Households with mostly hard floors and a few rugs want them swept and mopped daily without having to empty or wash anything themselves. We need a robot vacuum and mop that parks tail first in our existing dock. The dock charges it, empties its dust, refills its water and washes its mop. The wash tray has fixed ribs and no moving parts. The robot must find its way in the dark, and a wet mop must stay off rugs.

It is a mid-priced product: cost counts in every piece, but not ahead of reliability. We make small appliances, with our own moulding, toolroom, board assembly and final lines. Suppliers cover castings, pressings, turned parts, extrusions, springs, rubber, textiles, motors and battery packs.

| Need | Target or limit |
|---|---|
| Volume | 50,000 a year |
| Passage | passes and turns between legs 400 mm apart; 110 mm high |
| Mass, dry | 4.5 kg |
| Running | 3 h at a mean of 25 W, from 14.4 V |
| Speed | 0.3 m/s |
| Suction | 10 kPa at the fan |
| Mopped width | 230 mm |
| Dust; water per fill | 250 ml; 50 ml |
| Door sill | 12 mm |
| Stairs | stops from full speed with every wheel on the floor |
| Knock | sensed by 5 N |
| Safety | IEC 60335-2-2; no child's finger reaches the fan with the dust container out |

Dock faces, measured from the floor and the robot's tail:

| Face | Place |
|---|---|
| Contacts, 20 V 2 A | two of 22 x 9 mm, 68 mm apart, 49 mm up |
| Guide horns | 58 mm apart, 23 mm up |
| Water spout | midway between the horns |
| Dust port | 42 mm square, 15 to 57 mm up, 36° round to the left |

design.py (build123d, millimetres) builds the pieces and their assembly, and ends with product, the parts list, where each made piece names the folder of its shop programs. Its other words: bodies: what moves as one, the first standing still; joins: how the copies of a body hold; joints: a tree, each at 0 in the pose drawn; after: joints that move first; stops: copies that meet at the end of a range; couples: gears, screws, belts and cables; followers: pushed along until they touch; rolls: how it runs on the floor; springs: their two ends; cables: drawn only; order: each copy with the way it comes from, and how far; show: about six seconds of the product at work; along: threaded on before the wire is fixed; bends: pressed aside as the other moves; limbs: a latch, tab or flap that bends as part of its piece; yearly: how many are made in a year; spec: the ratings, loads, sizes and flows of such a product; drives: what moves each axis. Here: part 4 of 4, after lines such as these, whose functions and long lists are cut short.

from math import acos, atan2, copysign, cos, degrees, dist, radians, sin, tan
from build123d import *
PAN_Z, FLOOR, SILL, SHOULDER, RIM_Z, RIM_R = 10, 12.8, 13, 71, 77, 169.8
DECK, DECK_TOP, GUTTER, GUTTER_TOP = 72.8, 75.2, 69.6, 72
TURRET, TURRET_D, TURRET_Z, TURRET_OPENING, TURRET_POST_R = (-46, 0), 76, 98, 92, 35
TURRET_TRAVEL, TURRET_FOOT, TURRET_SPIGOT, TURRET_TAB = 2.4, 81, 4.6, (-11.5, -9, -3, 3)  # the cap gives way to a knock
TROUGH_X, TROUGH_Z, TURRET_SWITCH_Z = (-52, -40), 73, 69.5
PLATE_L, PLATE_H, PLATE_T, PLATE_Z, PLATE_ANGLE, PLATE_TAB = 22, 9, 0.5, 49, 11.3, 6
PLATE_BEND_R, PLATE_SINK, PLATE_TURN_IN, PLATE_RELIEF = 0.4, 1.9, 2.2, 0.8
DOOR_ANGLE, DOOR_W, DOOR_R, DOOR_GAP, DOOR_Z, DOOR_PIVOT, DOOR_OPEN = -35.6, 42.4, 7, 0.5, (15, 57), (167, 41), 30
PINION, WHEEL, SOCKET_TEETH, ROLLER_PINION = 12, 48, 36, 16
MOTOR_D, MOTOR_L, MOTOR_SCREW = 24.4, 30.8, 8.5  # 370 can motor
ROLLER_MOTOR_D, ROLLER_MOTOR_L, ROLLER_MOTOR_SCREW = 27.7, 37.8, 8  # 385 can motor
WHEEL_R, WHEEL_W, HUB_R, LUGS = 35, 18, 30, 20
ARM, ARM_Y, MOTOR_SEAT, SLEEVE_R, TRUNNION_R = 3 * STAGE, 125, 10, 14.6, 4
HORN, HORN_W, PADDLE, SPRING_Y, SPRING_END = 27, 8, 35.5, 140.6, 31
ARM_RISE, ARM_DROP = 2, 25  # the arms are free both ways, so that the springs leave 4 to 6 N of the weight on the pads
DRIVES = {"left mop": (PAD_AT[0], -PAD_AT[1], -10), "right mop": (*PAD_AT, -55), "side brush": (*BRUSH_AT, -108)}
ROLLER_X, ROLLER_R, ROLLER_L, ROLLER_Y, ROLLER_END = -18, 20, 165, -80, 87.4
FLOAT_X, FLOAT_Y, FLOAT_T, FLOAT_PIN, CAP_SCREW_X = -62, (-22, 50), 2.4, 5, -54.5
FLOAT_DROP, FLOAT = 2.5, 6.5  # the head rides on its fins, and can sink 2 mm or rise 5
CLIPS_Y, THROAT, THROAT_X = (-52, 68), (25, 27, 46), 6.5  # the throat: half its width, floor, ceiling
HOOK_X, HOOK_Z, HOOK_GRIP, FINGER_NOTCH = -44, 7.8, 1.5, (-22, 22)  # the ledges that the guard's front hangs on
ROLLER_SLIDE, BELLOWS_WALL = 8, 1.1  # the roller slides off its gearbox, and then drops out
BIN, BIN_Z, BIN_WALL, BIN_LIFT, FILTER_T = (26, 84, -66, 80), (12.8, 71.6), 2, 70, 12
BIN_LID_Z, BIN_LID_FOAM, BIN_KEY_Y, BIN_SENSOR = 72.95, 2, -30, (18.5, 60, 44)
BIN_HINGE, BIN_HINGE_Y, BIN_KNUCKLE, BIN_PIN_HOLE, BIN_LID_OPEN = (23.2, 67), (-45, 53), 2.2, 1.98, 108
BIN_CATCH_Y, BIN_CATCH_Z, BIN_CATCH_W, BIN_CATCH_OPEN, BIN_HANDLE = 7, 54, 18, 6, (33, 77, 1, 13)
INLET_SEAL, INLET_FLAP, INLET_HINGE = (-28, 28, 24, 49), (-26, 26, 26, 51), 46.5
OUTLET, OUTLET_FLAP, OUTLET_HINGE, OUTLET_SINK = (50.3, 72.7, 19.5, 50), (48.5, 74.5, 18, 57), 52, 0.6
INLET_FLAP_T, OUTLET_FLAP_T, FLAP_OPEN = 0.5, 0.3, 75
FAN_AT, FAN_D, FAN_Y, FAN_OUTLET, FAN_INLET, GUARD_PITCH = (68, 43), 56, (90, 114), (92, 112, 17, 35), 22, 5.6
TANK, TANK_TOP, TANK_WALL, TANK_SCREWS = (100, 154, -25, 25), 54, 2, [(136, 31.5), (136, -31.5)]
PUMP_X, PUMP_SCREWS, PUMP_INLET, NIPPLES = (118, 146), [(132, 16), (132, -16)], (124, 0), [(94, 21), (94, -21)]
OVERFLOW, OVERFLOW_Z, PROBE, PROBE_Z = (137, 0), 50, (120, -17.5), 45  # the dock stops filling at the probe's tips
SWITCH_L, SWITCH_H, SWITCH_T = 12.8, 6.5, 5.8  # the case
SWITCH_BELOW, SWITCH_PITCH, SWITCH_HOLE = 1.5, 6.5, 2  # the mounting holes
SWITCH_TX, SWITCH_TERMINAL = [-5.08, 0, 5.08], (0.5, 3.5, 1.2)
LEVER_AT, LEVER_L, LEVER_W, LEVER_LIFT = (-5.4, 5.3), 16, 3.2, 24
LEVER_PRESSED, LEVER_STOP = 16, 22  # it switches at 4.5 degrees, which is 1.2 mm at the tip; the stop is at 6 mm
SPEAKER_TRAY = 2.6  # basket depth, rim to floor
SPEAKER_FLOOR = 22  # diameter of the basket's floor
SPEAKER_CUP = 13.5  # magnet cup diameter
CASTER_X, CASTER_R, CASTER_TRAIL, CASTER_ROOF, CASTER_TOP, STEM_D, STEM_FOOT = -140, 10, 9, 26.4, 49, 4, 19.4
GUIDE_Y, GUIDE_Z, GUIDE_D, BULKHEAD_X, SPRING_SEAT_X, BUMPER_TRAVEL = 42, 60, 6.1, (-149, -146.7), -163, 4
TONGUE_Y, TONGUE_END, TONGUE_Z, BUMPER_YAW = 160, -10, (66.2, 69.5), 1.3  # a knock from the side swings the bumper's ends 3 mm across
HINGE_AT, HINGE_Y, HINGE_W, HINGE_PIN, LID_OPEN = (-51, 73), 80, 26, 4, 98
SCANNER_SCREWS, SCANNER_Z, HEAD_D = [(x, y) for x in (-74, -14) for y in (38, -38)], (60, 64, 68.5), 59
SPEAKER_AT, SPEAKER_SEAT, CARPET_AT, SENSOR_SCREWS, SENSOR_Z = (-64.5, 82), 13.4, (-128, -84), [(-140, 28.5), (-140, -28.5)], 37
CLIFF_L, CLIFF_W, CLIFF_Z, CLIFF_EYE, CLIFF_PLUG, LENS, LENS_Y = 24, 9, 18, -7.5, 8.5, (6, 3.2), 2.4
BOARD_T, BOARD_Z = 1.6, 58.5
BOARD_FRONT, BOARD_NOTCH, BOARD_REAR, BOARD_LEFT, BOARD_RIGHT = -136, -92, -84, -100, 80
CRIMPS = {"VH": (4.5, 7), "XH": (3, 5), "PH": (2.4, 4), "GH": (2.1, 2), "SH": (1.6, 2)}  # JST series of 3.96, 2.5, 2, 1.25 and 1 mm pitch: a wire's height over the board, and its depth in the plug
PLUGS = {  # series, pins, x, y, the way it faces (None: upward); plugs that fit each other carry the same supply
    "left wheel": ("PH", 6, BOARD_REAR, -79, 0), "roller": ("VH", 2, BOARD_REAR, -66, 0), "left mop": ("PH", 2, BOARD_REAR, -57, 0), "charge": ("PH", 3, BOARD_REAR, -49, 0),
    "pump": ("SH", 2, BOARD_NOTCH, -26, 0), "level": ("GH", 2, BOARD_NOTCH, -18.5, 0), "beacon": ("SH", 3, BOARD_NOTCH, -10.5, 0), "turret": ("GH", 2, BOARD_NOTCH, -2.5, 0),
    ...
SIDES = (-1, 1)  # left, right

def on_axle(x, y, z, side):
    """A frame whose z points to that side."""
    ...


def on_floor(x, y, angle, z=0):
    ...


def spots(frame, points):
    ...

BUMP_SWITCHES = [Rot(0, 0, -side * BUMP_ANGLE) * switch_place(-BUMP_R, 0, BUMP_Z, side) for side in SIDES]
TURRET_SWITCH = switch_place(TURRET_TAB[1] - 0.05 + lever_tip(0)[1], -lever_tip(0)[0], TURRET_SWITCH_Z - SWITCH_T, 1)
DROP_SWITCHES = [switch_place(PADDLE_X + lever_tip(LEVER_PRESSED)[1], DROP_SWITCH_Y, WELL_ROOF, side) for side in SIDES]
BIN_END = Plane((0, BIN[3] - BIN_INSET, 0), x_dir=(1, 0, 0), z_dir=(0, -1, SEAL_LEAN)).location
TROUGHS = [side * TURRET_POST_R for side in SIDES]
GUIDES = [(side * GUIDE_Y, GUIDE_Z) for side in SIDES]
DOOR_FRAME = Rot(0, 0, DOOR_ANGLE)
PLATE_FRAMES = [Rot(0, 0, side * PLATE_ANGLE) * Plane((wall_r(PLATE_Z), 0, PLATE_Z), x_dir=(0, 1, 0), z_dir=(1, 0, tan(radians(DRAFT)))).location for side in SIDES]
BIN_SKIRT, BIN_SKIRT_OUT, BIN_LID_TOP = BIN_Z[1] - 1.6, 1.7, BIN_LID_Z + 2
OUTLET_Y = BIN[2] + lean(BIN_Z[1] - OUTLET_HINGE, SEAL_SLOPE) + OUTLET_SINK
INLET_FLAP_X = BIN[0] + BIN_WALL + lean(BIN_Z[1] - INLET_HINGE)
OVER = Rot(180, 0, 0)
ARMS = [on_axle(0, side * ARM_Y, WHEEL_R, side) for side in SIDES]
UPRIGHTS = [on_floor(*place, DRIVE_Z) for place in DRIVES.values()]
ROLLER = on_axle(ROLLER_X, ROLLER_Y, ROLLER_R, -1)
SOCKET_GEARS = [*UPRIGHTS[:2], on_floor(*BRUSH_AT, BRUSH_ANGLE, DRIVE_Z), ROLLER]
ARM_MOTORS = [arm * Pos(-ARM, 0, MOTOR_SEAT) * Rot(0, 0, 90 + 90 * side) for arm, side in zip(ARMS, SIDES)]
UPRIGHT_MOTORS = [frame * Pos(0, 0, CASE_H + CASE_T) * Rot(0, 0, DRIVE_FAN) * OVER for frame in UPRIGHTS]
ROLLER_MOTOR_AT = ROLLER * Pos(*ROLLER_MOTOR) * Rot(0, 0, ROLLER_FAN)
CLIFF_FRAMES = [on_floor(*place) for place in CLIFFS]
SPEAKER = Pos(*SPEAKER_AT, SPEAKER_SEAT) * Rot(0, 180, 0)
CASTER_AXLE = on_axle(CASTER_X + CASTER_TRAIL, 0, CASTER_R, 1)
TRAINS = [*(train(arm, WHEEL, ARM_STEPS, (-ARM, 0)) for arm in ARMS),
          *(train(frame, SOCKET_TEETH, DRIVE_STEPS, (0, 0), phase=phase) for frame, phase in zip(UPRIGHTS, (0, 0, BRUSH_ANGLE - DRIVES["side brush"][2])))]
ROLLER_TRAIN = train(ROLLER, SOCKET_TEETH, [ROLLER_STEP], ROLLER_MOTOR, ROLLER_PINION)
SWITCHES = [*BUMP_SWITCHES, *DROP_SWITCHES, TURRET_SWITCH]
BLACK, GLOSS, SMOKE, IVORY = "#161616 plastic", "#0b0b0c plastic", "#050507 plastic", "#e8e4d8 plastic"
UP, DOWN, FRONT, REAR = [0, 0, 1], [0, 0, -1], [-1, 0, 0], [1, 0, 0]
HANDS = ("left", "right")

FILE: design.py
SWITCH_NAME, SPEAKER_NAME = "lever detector microswitch 13 x 6, 1.2 mm pretravel, 4.8 mm overtravel, 0.5 N, 0.1 A", "small loudspeaker 28 x 5, 8 ohm, 0.5 W"


def made(material, finish, *names, **more):
    return {name: {"folder": name.lower().replace(" ", "_"), "material": material, "finish": finish, **more} for name in names}


def standard(size, *names):
    return {name: {"bought": size} for name in names}


def unit(bought, material, finish, more=None, **grams):
    return {name.replace("_", " "): {"bought": bought, "material": material, "finish": finish, "grams": g, **(more or {})} for name, g in grams.items()}


def motor(name, bought, grams, screws, thread, pitch):
    holes = [{"male": False, "d": thread, "pitch": pitch, "from": [0, side * screws, 0], "to": [0, side * screws, -3.6]} for side in SIDES]
    return {name: {"bought": bought, "material": "steel", "finish": "zinc steel", "grams": grams, "threads": holes},
            name + " shaft": {"bought": bought, "material": "steel", "finish": "steel", "grams": 0.3}}


def of(name, first=1, count=1):
    return [f"{name}-{k}" for k in range(first, first + count)]


def put(names, way=None, travel=80, **more):
    return {"put": [names] if isinstance(names, str) else names, **({"from": way, "travel": travel} if way else {}), **more}


def group(name, *steps):
    return {"group": name, "steps": list(steps)}


def point(place, *local):
    return [round(v, 3) for v in (place * Pos(*local)).position]


def way_of(place, *local):
    return [round(b - a, 4) for a, b in zip(place.position, (place * Pos(*local)).position)]


def hinge(name, on, place, **more):
    return {"name": name, "type": "hinge", "on": on, "moves": name, "at": point(place, 0, 0, 0), "axis": more.pop("axis", None) or way_of(place, 0, 0, 1), **more}


pieces = {
    **made("PC-ABS", BLACK, "Base pan", "Battery cover", "Lid hinge", "Turret base"),
    **made("PC-ABS", GLOSS, "Top shell", "Bumper", "Rear panel", "Dust door", "Turret cap", "Lid"),
    **made("ABS", GLOSS, "Front panel"),
    **made("ABS", BLACK, "Roller housing", "Pivot cap", "Dust duct", "Duct cover", "Exhaust duct", "Inlet frame", "Intake boot"),
    **made("PA6-GF30", BLACK, "Left wheel housing", "Right wheel housing", "Left arm case", "Right arm case", "Arm cover", "Gear case", "Gear lid", "Roller case", "Roller cover"),
    **made("ABS", "#55585c plastic", "Wheel hub", "Pad holder", "Roller guard", "Bin lid", "Bin handle", "Roller drive end", "Roller idle end"),
    **made("ABS", "clear", "Bin"),
    **made("PC", SMOKE, "Front window", "Side window", "Rear window", "Cliff lens"),
    **made("PP", IVORY, "Tank", "Tank lid"),
    **made("acetal (POM)", IVORY, "Step gear", "Caster wheel", "Roller end cap"),
    **made("PA6", "#d8d2bd plastic", "Motor pinion", "Roller pinion", "Axle gear", "Socket gear"),
    **made("PA6", BLACK, "Caster fork", "Brush hub"),
    **made("TPE", "black rubber", "Tyre", "Scraper strip"),
    **made("silicone", "#242426 plastic", "Keypad"),
    **made("rubber NR", "black rubber", "Bellows", "Inlet flap"),  # soft, 35 Shore A
    **made("silicone", "#c8401e plastic", "Roller sleeve"),
    **made("PET", "clear", "Outlet flap", flexible=True),
    **made("foam", "#303030 plastic", "Duct gasket", "Inlet gasket", "Filter gasket", "Bin lid gasket", "Fan gasket", "Battery pad"),
    **made("felt", "#a9a9a9 plastic", "Mop pad"),
    **made("aluminium 6063-T6", "aluminium", "Roller tube"),
    **made("brass C260", "nickel", "Charging plate", set=True),
    **made("stainless steel 304", "steel", "Wheel spring", "Bumper spring", "Turret spring"),
    **made("FR4", "green", "Main board", "Cliff board"),
    **standard("TAPPING 2.9x9.5", "Stop screw", "Housing screw", "Gear lid screw", "Gear case screw", "Roller cover screw", "Pivot screw", "Duct screw", "Tank screw", "Pump screw",
               "Battery screw", "Sensor screw", "Scanner screw", "Shell screw", "Rear panel screw"),
    **standard("TAPPING 2.9x13", "Wheel screw", "Fan screw", "Idle screw"),
    **standard("TAPPING 2.9x22", "Roller case screw"),
    **standard("TAPPING 2.2x6.5", "Cliff screw", "Panel screw", "Board screw", "Bin sensor screw"),
    **standard("TAPPING 2.2x9.5", "Arm screw"),
    **standard("TAPPING 2.2x16", "Brush screw", "Turret screw"),
    **standard("TAPPING 1.8x9.5", "Switch screw"),
    **standard("ISO7045 M3x5", "Motor screw"),  # this and the next with a locking patch
    **standard("ISO7045 M2.5x5", "Roller motor screw"),
    **standard("ISO2338 2x16", "Gear pin"),
    **unit("hinge pin 2 x 16, knurled to 2.1 in the middle", "stainless steel 304", "steel", Bin_pin=0.4),  # its knurl is not drawn
    **unit("axle pin 3 x 18, one end knurled to 3.2", "stainless steel 304", "steel", Caster_pin=1),  # its knurl is not drawn
    **unit("headed axle pin 4 x 30, its end knurled to 4.2", "stainless steel 304", "steel", Caster_stem=3.4),  # greased; its knurl is not drawn
    **standard("MAGNET 4x6", "Pad magnet"),
    **standard("MAGNET 6x3", "Lid magnet", "Filter magnet"),
    **unit("steel counter disc for magnets 6 x 2, nickelled", "steel", "nickel", Keeper_disc=0.44),
    **standard("BEARING 688", "Axle bearing outer ring", "Axle bearing inner ring"),
    **standard("BEARING 623", "Idle bearing outer ring", "Idle bearing inner ring"),
    **unit("sealed stainless ball bearing S6700-2RS, 10 x 15 x 4", "stainless steel 420", "steel", Socket_bearing_outer_ring=1.2, Socket_bearing_inner_ring=0.7),
    **unit("large washer ISO 7093 M3", "steel", "zinc steel", Stop_washer=0.35, Fan_washer=0.35, Turret_washer=0.35),
    **motor("Wheel motor", "brushed DC motor 370, 12 V, 6000 rpm, 7 mN m, D shaft, with Hall encoder", 58, MOTOR_SCREW, 3, 0.5),
    **motor("Upright motor", "brushed DC motor 370, 12 V, 9000 rpm, 5 mN m, D shaft", 52, MOTOR_SCREW, 3, 0.5),
    **motor("Roller motor", "brushed DC motor 385, 12 V, 9500 rpm, 8 mN m, D shaft", 75, ROLLER_MOTOR_SCREW, 2.5, 0.45),
    **unit(SWITCH_NAME, "pbt", "black plastic", Microswitch=0.45),
    **unit(SWITCH_NAME, "stainless steel 301", "stainless steel", Switch_lever=0.22),
    **unit(SWITCH_NAME, "brass", "silver-plated", Switch_terminals=0.066),
    **unit("brushless suction motor with impeller and driver, 14.4 V 60 W, 12 kPa", "PBT-GF30", BLACK, Fan=180, Fan_impeller=20),
    **unit("rubber grommet for a 6 mm hole, 6 x 4, 1.5 mm panel", "rubber", "black rubber", {"flexible": True}, Fan_mount=0.23),
    **unit("spacer sleeve 4 x 3.1 x 4.5", "brass", "brass", Fan_sleeve=0.2),
    **unit("360 degree laser scanner 5 V 2 W, with motor, belt and index encoder", "ABS", BLACK, Scanner_base=115, Scanner_head=65),
    **unit("lithium-ion battery pack 4S2P 18650, 14.4 V 6800 mAh, 15 A, with protection board, 20 A fuse and thermistor in an end cap", "lithium cells", "#2b5fb0 plastic", Battery=425),
    **unit("blade connector for battery packs, board mounted, 3 poles, 20 A", "PBT", BLACK, Battery_socket=2),
    **unit("twin-channel peristaltic dosing pump 5 V 1 W", "POM", IVORY, Pump=32),
    **unit("silicone duckbill check valve 7 mm", "silicone", "#242426 plastic", Refill_valve=0.8),
    **unit("pleated HEPA filter 53 x 55 x 12", "filter paper", "white", Filter=12),
    **unit("Hall switch module 3.3 V", "ABS", BLACK, Bin_sensor=1),
    **unit("water level probe, two stainless pins in a 6 mm rubber bung", "rubber EPDM", "black rubber", Level_probe=0.5),
    **unit("line laser obstacle sensor module 5 V 0.5 W", "ABS", BLACK, Obstacle_sensor=12),
    **unit("infrared wall distance sensor module 5 V", "ABS", BLACK, Wall_sensor=3),
    **unit("infrared dock beacon receiver module 5 V", "ABS", BLACK, Beacon_receiver=4),
    **unit("ultrasonic carpet sensor 300 kHz 5 V, in a rubber sleeve", "rubber", "black rubber", Carpet_sensor=5),
    **unit(SPEAKER_NAME, "zinc steel", "zinc steel", Speaker_basket=5.2),
    **unit(SPEAKER_NAME, "paper or polyester film", "black", {"flexible": True}, Speaker_cone=0.16),
    **unit(SPEAKER_NAME, "grey board", "grey", Speaker_gasket=0.08),
    **unit(SPEAKER_NAME, "epoxy board with solder pads", "green", Speaker_terminals=0.03),
    **unit("tuft of nylon bristles", "PA6", "#9a9a9a plastic", {"flexible": True}, Bristle_tuft=0.4),
    **unit("self-adhesive hook tape, ring 80 x 40", "fabric", "#303030 plastic", Hook_tape=1.2),
    **unit("microfibre edge binding 6 mm", "fabric", "#a9a9a9 plastic", Pad_binding=2),
}

bodies, joins, joints, stops, couples, followers, springs, order = {"chassis": ["Base pan-1"]}, [], [], [], [], [], [], []


def gearing(name, on, output, places, first_step, rotor, ratios):
    """Bodies, hinges and couples of one gear train, from its output back to its motor."""
    driver, mate = name, output
    for k, (place, ratio) in enumerate(zip(places, ratios)):
        last = k == len(places) - 1
        body = f"{name} rotor" if last else f"{name} gear {k + 1}"
        bodies[body] = rotor if last else of("Step gear", first_step + k)
        joints.append(hinge(body, on, place))
        couples.append({"follows": body, "drive": driver, "ratio": -ratio, "between": [bodies[body][0], mate]})
        driver, mate = body, bodies[body][0]
    joins.append([*rotor, "press"])


def switch(name, n, against):
    bodies[name] = of("Switch lever", n)
    joints.append(hinge(name, "chassis", SWITCHES[n - 1] * Pos(*LEVER_AT, SWITCH_T / 2) * OVER, range=[0, LEVER_STOP]))
    followers.append({"joint": name, "between": [f"Switch lever-{n}", against], "toward": -1})


def switch_parts(n):
    return [f"{part}-{n}" for part in ("Microswitch", "Switch lever", "Switch terminals")]


def socket_bearings(n, case, output):
    """Joins the two bearings of a socket gear, and gives the steps that put them and it in."""
    outer, inner = (of(f"Socket bearing {race} ring", 2 * n - 1, 2) for race in ("outer", "inner"))
    joins.extend([*([o, case, "press"] for o in outer), *([i, f"Socket gear-{n}", "press"] for i in inner)])
    bodies[output] = [f"Socket gear-{n}", *inner]
    way = way_of(SOCKET_GEARS[n - 1], 0, 0, 1)
    return [put(case), *(put([o, i], way, 30) for o, i in zip(outer, inner)), put(f"Socket gear-{n}", way, 30)]


for n, (hand, side, arm) in enumerate(zip(HANDS, SIDES, ARMS), 1):  # wheel modules
    case, housing, out, inward = f"{hand.title()} arm case-1", f"{hand.title()} wheel housing-1", [0, side, 0], [0, -side, 0]
    swing, wheel, pins, screws = f"{hand} arm", f"{hand} wheel", of("Gear pin", 2 * n - 1, 2), of("Arm screw", 4 * n - 3, 4)
    rings, motor_screws = [f"Axle bearing outer ring-{n}", f"Axle bearing inner ring-{n}"], of("Motor screw", 2 * n - 1, 2)
    bodies[swing] = [case, f"Arm cover-{n}", f"Wheel motor-{n}", rings[0], *pins, *screws, *motor_screws]
    bodies[wheel] = [f"Axle gear-{n}", rings[1], f"Wheel hub-{n}", f"Tyre-{n}", f"Wheel screw-{n}"]
    joints += [hinge(swing, "chassis", arm * Pos(-ARM, 0), axis=[0, 1, 0], range=[-ARM_RISE, ARM_DROP], lifted=True), hinge(wheel, swing, arm)]
    gearing(wheel, swing, f"Axle gear-{n}", TRAINS[n - 1], 2 * n - 1, [f"Motor pinion-{n}", f"Wheel motor shaft-{n}"], [WHEEL / PINION] * 3)
    joins += [[rings[0], case, "press"], [rings[1], f"Axle gear-{n}", "press"], [f"Tyre-{n}", f"Wheel hub-{n}", "overmould"]]
    stops += [{"joint": swing, "at": -ARM_RISE, "between": [case, housing]}, {"joint": swing, "at": ARM_DROP, "between": [case, "Base pan-1"]}]
    springs.append({"copy": f"Wheel spring-{n}", "from": [swing, [HORN_W / 2 - ARM, side * SPRING_Y, WHEEL_R + HORN]], "to": ["chassis", [SPRING_END, side * SPRING_Y, WHEEL_R + HORN]]})
    switch(f"{hand} drop switch", n + 2, case)
    order += [group(wheel, put(f"Wheel hub-{n}"), put(f"Tyre-{n}", in_place="poured")),  # the tyre is injected round the hub
              group(swing, put(case), put(rings, out, 30), put(f"Axle gear-{n}", out, 35), put(pins, out, 20), put(f"Step gear-{2 * n - 1}", out, 20), put(f"Step gear-{2 * n}", out, 20),
                    put([f"Wheel motor-{n}", f"Wheel motor shaft-{n}"], inward, 45), put(motor_screws, out, 12), put(f"Motor pinion-{n}", out, 12), put(f"Arm cover-{n}", out, 12),
                    put(screws, out, 12), put("@" + wheel, inward, 25), put(f"Wheel screw-{n}", inward, 25))]

for n, name in enumerate(DRIVES, 1):  # mop and side brush gearboxes
    steps, k = socket_bearings(n, f"Gear case-{n}", name), n + 2
    joints.append(hinge(name, "chassis", UPRIGHTS[n - 1]))
    gearing(name, "chassis", f"Socket gear-{n}", TRAINS[k - 1], 2 * k - 1, [f"Motor pinion-{k}", f"Upright motor shaft-{n}"], [SOCKET_TEETH / PINION, WHEEL / PINION, WHEEL / PINION])
    order += [group(name + " motor", put(f"Gear lid-{n}"), put([f"Upright motor-{n}", f"Upright motor shaft-{n}"], UP, 15), put(of("Motor screw", 2 * k - 1, 2), DOWN, 10), put(f"Motor pinion-{k}", DOWN, 10)),
              group(name + " drive", *steps, put(of("Gear pin", 2 * k - 1, 2), UP, 20), put(f"Step gear-{2 * k - 1}", UP, 20), put(f"Step gear-{2 * k}", UP, 20),
                    put(f"@{name} motor", UP, 15), put(of("Gear lid screw", 3 * n - 2, 3), UP, 45), *([put(f"Keeper disc-{n}", DOWN, 20)] if n < 3 else []))]

for n, hand in enumerate(HANDS, 1):  # mop discs, and the springs and switches of bumper and turret
    disc_parts = [*(f"{name}-{n}" for name in ("Pad holder", "Pad magnet", "Hook tape", "Pad binding")), *of("Mop pad", 2 * n - 1, 2)]
    holder, magnet, tape, binding, face, back = disc_parts
    bodies[f"{hand} mop"] += [f"Keeper disc-{n}", *disc_parts]
    joins += [[magnet, holder, "glue"], [f"Keeper disc-{n}", f"Socket gear-{n}", "glue"], [magnet, f"Keeper disc-{n}", "magnet"], [tape, holder, "glue"], [face, back, "sew"], [binding, back, "sew"],
              [back, holder, "press"]]  # the boss only centres the pad: the hook tape holds and turns it
    order += [group(hand + " pad", put(face), put(back, UP, 5), put(binding, in_place="wound")),  # the binding is sewn round the edge
              group(hand + " disc", put(holder), put(magnet, UP, 8), put(tape, DOWN, 8), put(f"@{hand} pad", DOWN, 10))]
    y, z = GUIDES[n - 1]
    springs.append({"copy": f"Bumper spring-{n}", "from": ["bumper", [SPRING_SEAT_X, y, z]], "to": ["chassis", [BULKHEAD_X[0], y, z]]})
    springs.append({"copy": f"Turret spring-{n}", "from": ["turret", [TROUGH_X[0], TROUGHS[n - 1], TROUGH_Z]], "to": ["chassis", [TROUGH_X[1], TROUGHS[n - 1], TROUGH_Z]]})
    switch(f"{hand} bump switch", n, "Bumper-1")
switch("turret switch", 5, "Turret base-1")

LEFT, RIGHT, IDLE_RINGS = [0, -1, 0], [0, 1, 0], ["Idle bearing outer ring-1", "Idle bearing inner ring-1"]
roller_steps = socket_bearings(4, "Roller case-1", "roller")
bodies["roller"] += ["Roller tube-1", "Roller sleeve-1", "Roller drive end-1", "Roller idle end-1", "Idle screw-1", IDLE_RINGS[1]]
bodies["side brush"] += ["Brush hub-1", "Brush screw-1", *of("Bristle tuft", 1, 3)]
bodies |= {
    "roller float": ["Roller housing-1", "Roller guard-1", "Scraper strip-1", "Roller case-1", "Roller cover-1", "Roller cover screw-1", "Gear pin-11", "Roller motor-1", "Roller end cap-1", IDLE_RINGS[0],
                     *of("Roller case screw", 1, 2), *of("Roller motor screw", 1, 2), *of("Socket bearing outer ring", 7, 2)],
    "bumper": ["Bumper-1", "Front window-1", "Side window-1", "Wall sensor-1", *of("Stop washer", 1, 2), *of("Stop screw", 1, 2)],
    "caster": ["Caster fork-1", "Caster pin-1", "Caster stem-1"],
    "turret": ["Turret cap-1", "Turret base-1", *of("Turret washer", 1, 4), *of("Turret screw", 1, 4)],
    "caster wheel": ["Caster wheel-1"],
    "scanner": ["Scanner head-1"],
    "fan": ["Fan impeller-1"],
    "lid": ["Lid-1", "Keeper disc-3", *of("Lid hinge", 1, 2)],
    "dust door": ["Dust door-1"],
    "bin": ["Bin-1", "Filter-1", "Filter magnet-1", "Filter gasket-1", "Inlet flap-1", "Outlet flap-1", *of("Bin pin", 1, 2)],
    "bin lid": ["Bin lid-1", "Bin handle-1", "Bin lid gasket-1"],
}
joints += [
    hinge("roller float", "chassis", Pos(FLOAT_X, 0, ROLLER_R), axis=LEFT, range=[-FLOAT_DROP, FLOAT], lifted=True, holds_by="load"),  # the floor carries it
    hinge("roller", "roller float", ROLLER),
    {"name": "bumper", "type": "turn-slide", "on": "chassis", "moves": "bumper", "at": [sum(BULKHEAD_X) / 2 - BUMPER_TRAVEL / 2, 0, GUIDE_Z], "axis": REAR, "about": UP,
     "range": {"slide": [0, BUMPER_TRAVEL], "turn": [-BUMPER_YAW, BUMPER_YAW]}, "after": {"bumper.slide": BUMPER_TRAVEL / 2}},  # the turn ends with a tongue on its step in the pan
    {"name": "turret", "type": "slide", "on": "chassis", "moves": "turret", "at": [*TURRET, DECK_TOP], "axis": REAR, "range": [0, TURRET_TRAVEL]},
    hinge("caster", "chassis", Pos(CASTER_X, 0, CASTER_ROOF)),
    hinge("caster wheel", "caster", CASTER_AXLE),
    hinge("scanner", "chassis", Pos(*TURRET, DECK_TOP)),
    hinge("fan", "chassis", on_axle(FAN_AT[0], FAN_Y[1], FAN_AT[1], 1)),
    hinge("lid", "chassis", on_axle(HINGE_AT[0], 0, HINGE_AT[1], -1), range=[0, LID_OPEN], holds_by="hand"),
    hinge("dust door", "chassis", DOOR_FRAME * on_axle(DOOR_PIVOT[0], 0, DOOR_PIVOT[1], -1), range=[0, DOOR_OPEN], holds_by="load"),
    {"name": "bin", "type": "slide", "on": "chassis", "moves": "bin", "at": [(BIN[0] + BIN[1]) / 2, 0, BIN_Z[0]], "axis": UP, "range": [0, BIN_LIFT], "comes_out": True, "after": {"lid": LID_OPEN},
     "holds_by": "hand"},  # its weight and the grip of its gaskets keep it down, under the lid
    hinge("bin lid", "bin", on_axle(BIN_HINGE[0], 0, BIN_HINGE[1], -1), range=[0, BIN_LID_OPEN], after={"lid": LID_OPEN, "bin": BIN_LIFT, "bin catch": BIN_CATCH_OPEN}, holds_by="hand"),
]
gearing("roller", "roller float", "Socket gear-4", ROLLER_TRAIN, 11, ["Roller pinion-1", "Roller motor shaft-1"], [SOCKET_TEETH / PINION, WHEEL / ROLLER_PINION])
stops += [{"joint": joint, "at": at, "between": pair} for joint, at, *pair in (
    ("roller float", -FLOAT_DROP, "Roller housing-1", "Base pan-1"), ("roller float", FLOAT, "Roller housing-1", "Pivot cap-1"),
    ("bumper.slide", 0, "Stop washer-1", "Base pan-1"), ("bumper.slide", BUMPER_TRAVEL, "Bumper-1", "Base pan-1"),
    ("turret", 0, "Turret base-1", "Top shell-1"), ("turret", TURRET_TRAVEL, "Turret base-1", "Top shell-1"), ("bin lid", BIN_LID_OPEN, "Bin lid-1", "Bin-1"),
    ("lid", 0, "Lid-1", "Top shell-1"), ("lid", LID_OPEN, "Lid hinge-1", "Top shell-1"),
    ("dust door", 0, "Dust door-1", "Dust duct-1"), ("dust door", DOOR_OPEN, "Dust door-1", "Duct cover-1"))]
joins += [
    *([hinge_arm, "Lid-1", "weld"] for hinge_arm in of("Lid hinge", 1, 2)),
    *([lens, "Base pan-1", "glue"] for lens in of("Cliff lens", 1, 12)),
    *([tuft, "Brush hub-1", "weld"] for tuft in of("Bristle tuft", 1, 3)),
    ["Front window-1", "Bumper-1", "glue"], ["Side window-1", "Bumper-1", "glue"], ["Rear window-1", "Rear panel-1", "glue"],
    ["Wall sensor-1", "Side window-1", "glue"], ["Beacon receiver-1", "Rear panel-1", "glue"], ["Speaker gasket-1", "Base pan-1", "glue"], ["Carpet sensor-1", "Base pan-1", "press"],
    ["Lid magnet-1", "Top shell-1", "glue"], ["Keeper disc-3", "Lid-1", "glue"], ["Caster pin-1", "Caster fork-1", "press"], ["Caster stem-1", "Caster fork-1", "press"],
    ["Roller guard-1", "Roller housing-1", "snap"], ["Scraper strip-1", "Roller guard-1", "overmould"], ["Roller sleeve-1", "Roller tube-1", "press"],
    ["Roller drive end-1", "Roller tube-1", "glue"], ["Roller idle end-1", "Roller tube-1", "glue"], [IDLE_RINGS[0], "Roller end cap-1", "press"],
    ["Bellows-1", "Inlet frame-1", "glue"], ["Inlet gasket-1", "Inlet frame-1", "glue"],
    *([pin, "Bin-1", "press"] for pin in of("Bin pin", 1, 2)),
    ["Bin handle-1", "Bin lid-1", "weld"], ["Bin lid gasket-1", "Bin lid-1", "glue"], ["Filter gasket-1", "Filter-1", "glue"], ["Filter magnet-1", "Filter-1", "press"],
    ["Inlet flap-1", "Bin-1", "glue"], ["Outlet flap-1", "Bin-1", "glue"],  # only above their hinge lines; below, they lie loose on their seats
    ["Filter gasket-2", "Intake boot-1", "glue"], ["Fan gasket-1", "Fan-1", "glue"], ["Exhaust duct-1", "Fan-1", "press"],
    ["Battery socket-1", "Main board-1", "solder"], ["Battery pad-1", "Battery cover-1", "glue"],
    ["Duct cover-1", "Dust duct-1", "weld"], ["Duct gasket-1", "Dust duct-1", "glue"], ["Tank lid-1", "Tank-1", "weld"], ["Refill valve-1", "Tank-1", "press"],
    ["Pump-1", "Tank lid-1", "press"], ["Level probe-1", "Tank lid-1", "press"],
]
order += [
    group("roller gearbox", *roller_steps, put(["Roller motor-1", "Roller motor shaft-1"], RIGHT, 20), put(of("Roller motor screw", 1, 2), LEFT, 16), put("Gear pin-11", LEFT, 16),
          put("Step gear-11", LEFT, 16), put("Roller pinion-1", LEFT, 10), put("Roller cover-1", LEFT, 12), put("Roller cover screw-1", LEFT, 12)),
    group("roller", put("Roller tube-1"), put("Roller sleeve-1", RIGHT, 165), put("Roller drive end-1", LEFT, 12), put("Roller idle end-1", RIGHT, 12),
          put(IDLE_RINGS, RIGHT, 8), put("Roller end cap-1", RIGHT, 8), put("Idle screw-1", RIGHT, 16)),
    group("inlet", put("Inlet frame-1"), put("Bellows-1", FRONT, 10), put("Inlet gasket-1", REAR, 10)),
    group("roller module", put("Roller housing-1"), put("@roller gearbox", LEFT, 50), put(of("Roller case screw", 1, 2), LEFT, 25), put("@inlet", REAR, 15)),
    group("guard", put("Roller guard-1"), put("Scraper strip-1", in_place="poured")),  # the strip is injected on to the guard
    group("caster", put("Caster fork-1"), put("Caster wheel-1", DOWN, 20), put("Caster pin-1", RIGHT, 30)),
    group("bumper", put("Bumper-1"), put("Front window-1", REAR, 170), put("Side window-1", LEFT, 30), put("Wall sensor-1", LEFT, 30), put(of("Bumper spring", 1, 2), REAR, 160),
          put(of("Stop washer", 1, 2), REAR, 145), put(of("Stop screw", 1, 2), REAR, 155)),
    group("dust duct", put("Dust duct-1"), put("Dust door-1", UP, 50), put("Duct cover-1", UP, 15), put("Duct gasket-1", RIGHT, 10)),
    group("fan", put(["Fan-1", "Fan impeller-1"]), put(of("Fan mount", 1, 2), UP, 40), put(of("Fan sleeve", 1, 2), UP, 40), put("Fan gasket-1", LEFT, 10), put("Exhaust duct-1", REAR, 10)),
    group("boot", put("Intake boot-1"), put("Filter gasket-2", LEFT, 10)),
    group("tank", put("Tank-1"), put("Refill valve-1", REAR, 12), put("Tank lid-1", UP, 42), put("Level probe-1", UP, 15), put("Pump-1", UP, 12), put(of("Pump screw", 1, 2), UP, 25)),
    group("rear window", put("Rear window-1"), *(put(f"Charging plate-{n}", way_of(frame, 0, 0, 1), 12) for n, frame in enumerate(PLATE_FRAMES, 1))),
    group("rear panel", put("Rear panel-1"), put("@rear window", REAR, 15), put("Beacon receiver-1", FRONT, 55)),
    group("filter", put("Filter-1"), put("Filter magnet-1", FRONT, 8), put("Filter gasket-1", RIGHT, 10)),
    group("bin lid", put("Bin lid-1"), put("Bin handle-1", UP, 10), put("Bin lid gasket-1", DOWN, 30)),
    group("bin", put("Bin-1"), put("Inlet flap-1", path=[[4, 0, 0], [0, 0, 50]]), put("Outlet flap-1", LEFT, 10), put("@filter", way_of(BIN_END, 0, 1, 0), 60), put("@bin lid", UP, 28),
          put("Bin pin-1", LEFT, 30), put("Bin pin-2", RIGHT, 36)),
    group("main board", put("Main board-1"), put("Battery socket-1", DOWN, 10)),
    group("battery cover", put("Battery cover-1"), put("Battery pad-1", UP, 10)),
    group("lid", put("Lid-1"), put(of("Lid hinge", 1, 2), DOWN, 10), put("Keeper disc-3", DOWN, 10)),
    group("shell", put("Top shell-1"), put("Lid magnet-1", UP, 12), put("@lid", UP, 20), put("Keypad-1", UP, 15), put("Front panel-1", UP, 12), put(of("Panel screw", 1, 4), DOWN, 65),
          put(of("Turret spring", 1, 2), UP, 12), put("Turret base-1", UP, 16), put("Turret cap-1", UP, 10), put(of("Turret washer", 1, 4), DOWN, 65), put(of("Turret screw", 1, 4), DOWN, 80),
          put(switch_parts(5), DOWN, 62), put("Switch screw-5", DOWN, 65), put(["Scanner base-1", "Scanner head-1"], DOWN, 85), put(of("Scanner screw", 1, 4), DOWN, 60)),
    put("Base pan-1"),
    put(of("Cliff lens", 1, 12), UP, 65), put(of("Cliff board", 1, 6), UP, 60), put(of("Cliff screw", 1, 6), UP, 60), put("Carpet sensor-1", UP, 65),
    put([f"Speaker {part}-1" for part in ("basket", "cone", "gasket", "terminals")], UP, 65),
    put("@caster", DOWN, 30), put("Caster stem-1", UP, 55), put("Bin sensor-1", UP, 35), put("Bin sensor screw-1", UP, 35),
    *(put(switch_parts(n), UP, 60) for n in (1, 2)), put(of("Switch screw", 1, 2), UP, 50),
    put("@roller module", UP, 75), put(of("Pivot cap", 1, 2), UP, 55), put(of("Pivot screw", 1, 2), UP, 60),
    *(step for n, hand in enumerate(HANDS, 1) for step in (
        put(f"@{hand} arm", UP, 80), put(f"{hand.title()} wheel housing-1", UP, 70), put(of("Housing screw", 4 * n - 3, 4), UP, 65),
        put(switch_parts(n + 2), UP, 16), put(f"Switch screw-{n + 2}", UP, 16), put(f"Wheel spring-{n}", UP, 22))),
    put("@bumper", UP, 70), put("Obstacle sensor-1", UP, 45), put(of("Sensor screw", 1, 2), UP, 50),
    *(step for n, name in enumerate(DRIVES, 1) for step in (put(f"@{name} drive", UP, 70), put(of("Gear case screw", 3 * n - 2, 3), DOWN, 26))),
    put("@dust duct", UP, 65), put(of("Duct screw", 1, 2), UP, 28), put("@boot", UP, 65), put("@fan", UP, 65), put(of("Fan washer", 1, 2), UP, 35), put(of("Fan screw", 1, 2), UP, 48),
    put("@tank", UP, 65), put(of("Tank screw", 1, 2), UP, 32), put("@rear panel", REAR, 60), put(of("Rear panel screw", 1, 2), DOWN, 20),
    put("@main board", UP, 30), put(of("Board screw", 1, 5), UP, 25), put("@bin", UP, 66),
    put("Battery-1", DOWN, 55), put("@battery cover", DOWN, 16), put(of("Battery screw", 1, 2), DOWN, 24),
    put("@shell", UP, 70), put(of("Shell screw", 1, 6), DOWN, 68),
    group("side brush", put("Brush hub-1"), put(of("Bristle tuft", 1, 3), DOWN, 8)), put("@side brush", DOWN, 22), put("Brush screw-1", DOWN, 24),
    put("@roller", path=[[0, ROLLER_SLIDE, 0], [0, 0, -45]]),
    put("@guard", turn={"at": [HOOK_X + HOOK_GRIP, 0, HOOK_Z], "axis": RIGHT, "angle": 12}, path=[[-HOOK_GRIP - 0.3, 0, 0], [0, 0, -25]]),
    put("@left disc", DOWN, 20), put("@right disc", DOWN, 20),
]

# Cables
# Rails: 14.4 V from the pack (16.8 V full), through its 20 A fuse and blades on the board: 8.5 A with every drive at its rating, 14.5 A with all at their peaks.
# A transistor switches the motors' rail, and drops it if the processor stops or its watchdog resets it. A latch, which the left key sets, feeds 5 V 2 A (step-down) and 3.3 V 0.6 A;
# switched off, the robot takes under 0.1 mA. The dock's 20 V feed the 5 V converter through a diode, and a charger chip (0.15 A into a flat pack, 1.5 A, then 16.8 V) that needs no processor.
# Each lead below ends in the board's keyed plug of its name. Series or pin count part the supplies, so that a lead fits only plugs of its own voltage.
#   left and right wheel: a DRV8870 bridge each, 1 A limit, and the Hall encoder on 3.3 V; six cores. The processor reads the bridges' shunts, to feel a knock at the tail
#   roller (3 A), left and right mop, side brush (1.5 A each) on 14.4 V: a fuse, a low-side transistor and a diode each; pump (0.2 A) on 5 V; two wires
#   fan: 14.4 V 4.2 A on doubled cores to its own driver, with a speed and a tacho line; it stays off without bin and filter
#   the Linux module talks to the processor over a serial line, through a diode and a pull-up that hold the processor's pin to 3.3 V
#   scanner (0.4 A) to the Linux module; obstacle, wall, beacon and carpet sensors on 5 V, bin sensor, level probe, bump, turret and drop switches: inputs of the processor
#   cliff boards: the lamps are pulsed, and only the difference between lit and dark counts as floor
#   speaker: a bridge amplifier on 5 V. A key, a cliff, a knock, a dropped wheel or a stall stops the drives; the bridges brake the wheels within 21 mm at 0.4 grip, from the 0.3 m/s that the software holds.
# The looms are taped together and to the walls that they run along; the tape is not drawn
LOOM_Z, TERMINAL_Z, SHEATH = 66, 69.3, 2.4  # a sheath holds three to six cores
BLACK_WIRE, RED_WIRE = "black plastic", "red plastic"


def lead(d, finish, corners, far="chassis"):
    """A cable laid round its corners in bends of over three diameters; its last stretch is on the body far."""
    corners = [Vector(*c) for c in corners]
    ways = [(b - a).normalized() for a, b in zip(corners, corners[1:])]
    marks = [(corners[0], ways[0])]
    for corner, before, after in zip(corners[1:], ways, ways[1:]):
        reach = 3.2 * d * tan(radians(before.get_angle(after) / 2))
        marks += [(corner - before * reach, before), (corner + after * reach, after)]
    marks.append((corners[-1], ways[-1]))
    return {"d": d, "finish": finish, "through": [[far if k >= len(marks) - 2 else "chassis", [round(v, 2) for v in at], [round(v, 3) for v in way]] for k, (at, way) in enumerate(marks)]}


def out_of(name, straight, aside=0):
    """A crimp in one of the board's plugs, and a point straight before its mouth."""
    series, _, x, y, angle = PLUGS[name]
    height, depth = CRIMPS[series]
    if angle is None:
        return [(x + aside, y, BOARD_Z + BOARD_T + z) for z in (3, 3 + straight)]
    return [point(on_floor(x, y, angle, BOARD_Z + BOARD_T + height), ahead, aside, 0) for ahead in (-depth, straight)]


def pair(name, straight, d, shared, ends, far="chassis"):
    """Two wires side by side from a plug, each to its own terminal."""
    wires = []
    for side, finish, end in zip(SIDES, (RED_WIRE, BLACK_WIRE), ends):
        start = out_of(name, straight, side * d * 0.55)
        plan = [start[1], *shared, end[0]]
        across = [Vector(a[1] - c[1], c[0] - a[0]).normalized() * side * d * 0.55 for a, c in zip(plan, plan[2:])]
        wires.append(lead(d, finish, [*start, *(Vector(*p) + shift for p, shift in zip(shared, across)), *end], far))
    return wires


def on_terminal(place, tip, way, straight):
    return [[p - w * back for p, w in zip(point(place, *tip), way)] for back in (straight, 0)]


def upright_terminals(n, way, order=SIDES):
    return [on_terminal(UPRIGHT_MOTORS[n], (side * MOTOR_D / 3, 0, -MOTOR_L - 1.9), way, 7) for side in order]


def switch_terminals(place, way, order=(0, 1)):
    """The common and the normally open terminal."""
    return [on_terminal(place, (SWITCH_TX[k], -SWITCH_BELOW - 2.8, SWITCH_T / 2), way, 4.4) for k in order]


def cliff_plug(n):
    return on_terminal(CLIFF_FRAMES[n], (CLIFF_PLUG, 0, CLIFF_Z + BOARD_T + 4), DOWN, 10)


def round_the_well(side, shift=0):
    return [(-87 - shift, side * (119 + shift / 2), 68), (-86 - shift, side * 135, 68), (-78 - shift / 2, side * (147 + shift / 3), 68 - 1.2 * shift)]


def aft(lane):
    """The left loom, over the dust duct."""
    return [(16, -75 - 3.2 * lane, LOOM_Z), (84, -75 - 3.2 * lane, LOOM_Z)]


def plate_tab(n):
    return on_terminal(PLATE_FRAMES[n], (0, 3, -PLATE_SINK - PLATE_T), way_of(PLATE_FRAMES[n], 0, 0, 1), 9)


WHEEL_PLUGS = [point(motor_at, 0, 10.5, -MOTOR_L - 4.8) for motor_at in ARM_MOTORS]
cables = [
    lead(SHEATH, BLACK_WIRE, [*out_of("left wheel", 9), (*WHEEL_PLUGS[0][:2], 62.5), WHEEL_PLUGS[0]], "left arm"),
    lead(SHEATH, BLACK_WIRE, [*out_of("right wheel", 9), (*WHEEL_PLUGS[1][:2], 62.5), WHEEL_PLUGS[1]], "right arm"),
    *pair("roller", 14, 1.4, [], [on_terminal(ROLLER_MOTOR_AT, (side * ROLLER_MOTOR_D / 3, 0, -ROLLER_MOTOR_L - 2), DOWN, drop) for side, drop in ((-1, 22), (1, 12))], "roller float"),
    *pair("left mop", 50, 1.3, [(16, -84.6, LOOM_Z), (70, -84.6, LOOM_Z), (84, -78, TERMINAL_Z)], upright_terminals(0, REAR)),
    *pair("right mop", 5, 1.3, [(-68, 70, 56), (-52, 95, 56), (-32, 97, 56), (-20, 97, LOOM_Z), (37, 97, LOOM_Z), (40, 119, LOOM_Z), (104, 119, LOOM_Z), (105, 90, TERMINAL_Z)], upright_terminals(1, LEFT)),
    *(lead(1.1, finish, [*out_of("side brush", 8.3, -side), (x, 88, 71.4), *upright_terminals(2, RIGHT, [side])[0]])
      for finish, side, x in ((RED_WIRE, 1, -113), (BLACK_WIRE, -1, -103))),
    lead(3, BLACK_WIRE, [*out_of("fan", 8), (-65, 62, 57), (-52, 82, 56), (-32, 92, 56), (26, 94, 64), (46, 100, 67), (46, 124, 67.5), (FAN_AT[0], 124, 69), (FAN_AT[0], 124, FAN_AT[1] + 15)]),
    *pair("pump", 4, 1, [(-78, -26, 57.5), (-40, -28, 57.5), (-10, -52, 57.5), *aft(1), (96, -83, LOOM_Z), (118, -81, LOOM_Z), (136, -40, LOOM_Z)],
          [[(x, -16, 64), (x, -6, 64)] for x in (151, 147)]),
    *pair("level", 4, 1, [(-78, -18.5, 57.5), (-41, -24, 57.5), (-8, -51, 54.5), (16, -76.5, 63.2), (84, -76.5, 63.2), (96, -82, 63.2), (117, -80, 63.2), (124, -50, 63.2)],
          [[(PROBE[0] + side * 1.7, PROBE[1], z) for z in (63.2, TANK_TOP + 4)] for side in (1, -1)]),
    *pair("turret", 4, 1, [(-78, -2.5, 58.4), (-22, -11, 58.4), (8, -24, 60), (16, -22, 66.6)], switch_terminals(TURRET_SWITCH, FRONT)),
    lead(SHEATH, BLACK_WIRE, [*out_of("bin", 4), (-79, 16, 57.5), (-20, 26, 57.5), (16, 42, 58), (BIN_SENSOR[0], BIN_SENSOR[1] + 9, 60), (BIN_SENSOR[0], BIN_SENSOR[1] + 9, BIN_SENSOR[2] + 4.5)]),
    lead(SHEATH, BLACK_WIRE, [*out_of("beacon", 4), (-79, -10.5, 57.5), (-42, -20, 57.5), (-5, -48, 57.5), *aft(0), (96, -80.5, LOOM_Z), (116, -78.5, LOOM_Z), (134, -38, 69), (158, -16, LOOM_Z), (166, -5, 65), (166, -5, PLATE_Z + 8)]),
    *(lead(1.5, finish, [*out_of("charge", 54, aside), (16, -81.4 + aside, 68.4), (84, -81.4 + aside, 68.4), (96, -86 + aside, 68.4), (124, -83 + aside, 68), (157 - aside, -48, 64), *more, *plate_tab(n)])
      for n, finish, aside, more in ((0, RED_WIRE, -0.8, []), (1, BLACK_WIRE, 0.8, [(159, 12, 62)]))),
    lead(SHEATH, BLACK_WIRE, [*out_of("scanner", 4), *((x, PLUGS["scanner"][3], z) for x, z in ((-79, 57.2), (-65, 57.2), (-65, 29), (-49, 29), (-49, SCANNER_Z[0])))]),  # with a loop to lift the shell by
    *pair("speaker", 4, 1, [(-78, 24, 57.5), (-67, 29, 56.5), (-65, 52, 46)], [on_terminal(SPEAKER, (side * SPEAKER_CUP / 10, -(SPEAKER_FLOOR + SPEAKER_CUP) / 4, -SPEAKER_TRAY - 1.3), DOWN, 26) for side in SIDES]),
    lead(SHEATH, BLACK_WIRE, [*out_of("obstacle", 17), (BOARD_FRONT - 17, 0, SENSOR_Z + 17)]),
    lead(SHEATH, BLACK_WIRE, [*out_of("carpet", 9), (-140.5, -79, 46), (*CARPET_AT, 36), (*CARPET_AT, FLOOR + 11)]),
    *(lead(SHEATH, BLACK_WIRE, [*out_of(f"front {hand} cliff", 12), (-154, side * 28, 61), *cliff_plug(n)]) for hand, side, n in zip(HANDS, SIDES, (1, 0))),
    lead(SHEATH, BLACK_WIRE, [*out_of("right cliff", 6), (-127, 96, 65), (-124, 109, 66), (-111, 115.5, 66), *round_the_well(1), (*spots(CLIFF_FRAMES[2], [(CLIFF_PLUG, 0)])[0], 64.5), cliff_plug(2)[1]]),
    lead(SHEATH, BLACK_WIRE, [*out_of("left cliff", 9), *round_the_well(-1), (*spots(CLIFF_FRAMES[3], [(CLIFF_PLUG, 0)])[0], 64.5), cliff_plug(3)[1]]),
    lead(SHEATH, BLACK_WIRE, [*out_of("right rear cliff", 8), (-73, 96, 56.5), (-55, 92, 52.5), (8, 92, 52.5), (30, 95, 58.5), (41.5, 101, 61), (44.5, 131.5, 61), (44.5, 131.5, 40),
                              (*spots(CLIFF_FRAMES[4], [(CLIFF_PLUG, 0)])[0], 28), cliff_plug(4)[1]]),  # under the fan's motor
    lead(SHEATH, BLACK_WIRE, [*out_of("left rear cliff", 9), (-88.6, -120, 62), (-88.6, -135, 64.8), (-79, -147, 64.8), (-60, -153.5, 64), (-44, -159, 62), (20, -157, 62), (42, -150, 62), (57, -132, 62),
                              (*spots(CLIFF_FRAMES[5], [(CLIFF_PLUG, 0)])[0], 62), cliff_plug(5)[1]]),
    lead(SHEATH, BLACK_WIRE, [*out_of("wall", 12), (-124, 109, 62), (-111, 115.5, 62), *round_the_well(1, 2.6), (-60, 154, 64), (-46, 161.5, 64), (-46, 161.5, 55)], "bumper"),
    *pair("right drop", 5, 1, [(-108, 83.5, 68), (-98, 86, 68), (-88, 104, 68), (-54, 108, 70.2)], switch_terminals(DROP_SWITCHES[1], DOWN)),
    *pair("left drop", 9, 1, [(-76, -107, 68), (-54, -108, 70.2)], switch_terminals(DROP_SWITCHES[0], DOWN, (1, 0))),
    *(wire for hand, side, place in zip(HANDS, SIDES, BUMP_SWITCHES) for wire in pair(f"{hand} bump", 4, 1, [(-141, side * 61, 54), (-139, side * 57, 42)], switch_terminals(place, way_of(place, 0, 1, 0), (0, 1)[::-side]))),

    # Silicone water tubes, 2.5 x 4
    *(lead(4, "clear", [(PUMP_X[0] - 2, 6 * side, TANK_TOP + 12), (108, 6 * side, TANK_TOP + 12), (x + 0.5, y - 3 * side, TANK_TOP + 12), (x, y, 36), (x, y, FLOOR + 5)]) for (x, y), side in zip(NIPPLES, (1, -1))),
]

product = {
    "name": "Robot vacuum and mop",
    "yearly": 50000,
    "pieces": pieces, "bodies": bodies, "joins": joins, "joints": joints, "stops": stops, "couples": couples, "followers": followers, "springs": springs, "cables": cables, "order": order,
    "bends": [["Bellows-1", "Roller housing-1"]],  # the bellows is glued into the throat as well, and follows it
    "limbs": [{"name": "inlet flap", "of": "Inlet flap-1", "box": [[INLET_FLAP_X - 1, INLET_FLAP[0] - 1, INLET_FLAP[2] - 1], [INLET_FLAP_X + 2, INLET_FLAP[1] + 1, INLET_HINGE]],
               "at": [INLET_FLAP_X + INLET_FLAP_T, 0, INLET_HINGE], "axis": LEFT, "range": [0, FLAP_OPEN]},
              {"name": "outlet flap", "of": "Outlet flap-1", "box": [[OUTLET_FLAP[0] - 1, OUTLET_Y - 2, OUTLET_FLAP[2] - 1], [OUTLET_FLAP[1] + 1, OUTLET_Y + 1, OUTLET_HINGE]],
               "at": [sum(OUTLET_FLAP[:2]) / 2, OUTLET_Y - OUTLET_FLAP_T, OUTLET_HINGE], "axis": FRONT, "range": [0, FLAP_OPEN]},
              {"name": "bin catch", "of": "Bin lid-1", "box": [[BIN[1], BIN_CATCH_Y - BIN_CATCH_W, BIN_CATCH_Z - 9], [BIN[1] + 9, BIN_CATCH_Y + BIN_CATCH_W, BIN_SKIRT - 0.1]],
               "at": [BIN[1] + 1, BIN_CATCH_Y, BIN_SKIRT - 0.1], "axis": LEFT, "range": [0, BIN_CATCH_OPEN], "after": {"lid": LID_OPEN, "bin": BIN_LIFT}}],
    "rolls": {"along": FRONT, "wheels": [["left wheel", "Tyre-1"], ["right wheel", "Tyre-2"], ["caster wheel", "Caster wheel-1"]]},
    "drives": [  # motor torque x ratio x 0.9 a stage
        *({"joint": f"{hand} wheel", "by": [f"Wheel motor-{n}", f"Wheel motor shaft-{n}"], "rated": 0.32, "peak": 0.7, "speed": 540} for n, hand in enumerate(HANDS, 1)),
        *({"joint": name, "by": [f"Upright motor-{n}", f"Upright motor shaft-{n}"], "rated": 0.17, "peak": 0.5, "speed": 1080} for n, name in enumerate(DRIVES, 1)),
        {"joint": "roller", "by": ["Roller motor-1", "Roller motor shaft-1"], "rated": 0.058, "peak": 0.2, "speed": 6000},
        {"joint": "scanner", "by": ["Scanner base-1", "Scanner head-1"], "rated": 0.005, "peak": 0.01, "speed": 1800},
        {"joint": "fan", "by": ["Fan-1", "Fan impeller-1"], "rated": 0.007, "peak": 0.014, "speed": 360000},
    ],
    "show": [
        {"move": {"roll": 440, "left mop": 720, "right mop": -720, "side brush": 720, "roller": 1080, "scanner": 1080, "fan": 1440}, "seconds": 3, "steady": True},
        {"move": {"bumper.slide": BUMPER_TRAVEL, "turret": TURRET_TRAVEL, "roller float": FLOAT, "scanner": 1260}, "seconds": 0.5},
        {"move": {"roll": 0, "bumper.slide": 0, "turret": 0, "roller float": 0, "caster": 180, "left mop": 1080, "right mop": -1080, "side brush": 1080, "roller": 1800, "scanner": 1800, "fan": 2160}, "seconds": 2},
        {"move": {"lid": LID_OPEN, "dust door": DOOR_OPEN}, "seconds": 1},
        {"move": {"lid": 0, "dust door": 0, "caster": 0}, "seconds": 1},
    ],
    "spec": {"size": [352, 350, TURRET_Z], "grams": 3800,
             "volts": 14.4, "watts": 25, "run_hours": 3,  # the mean of a normal run; at full suction it takes 85 W
             "flows": [{"of": "air", "in": [ROLLER_X + 15, 0, THROAT[1] + 12], "out": [132, 100, 30], "open": {"inlet flap": FLAP_OPEN}, "bore": 16},
                       {"of": "air", "in": [60, 0, 40], "out": point(DOOR_FRAME, 158, 0, 28), "open": {"outlet flap": FLAP_OPEN, "dust door": DOOR_OPEN}, "shut": {"outlet flap": 0}, "bore": 22}]},
}
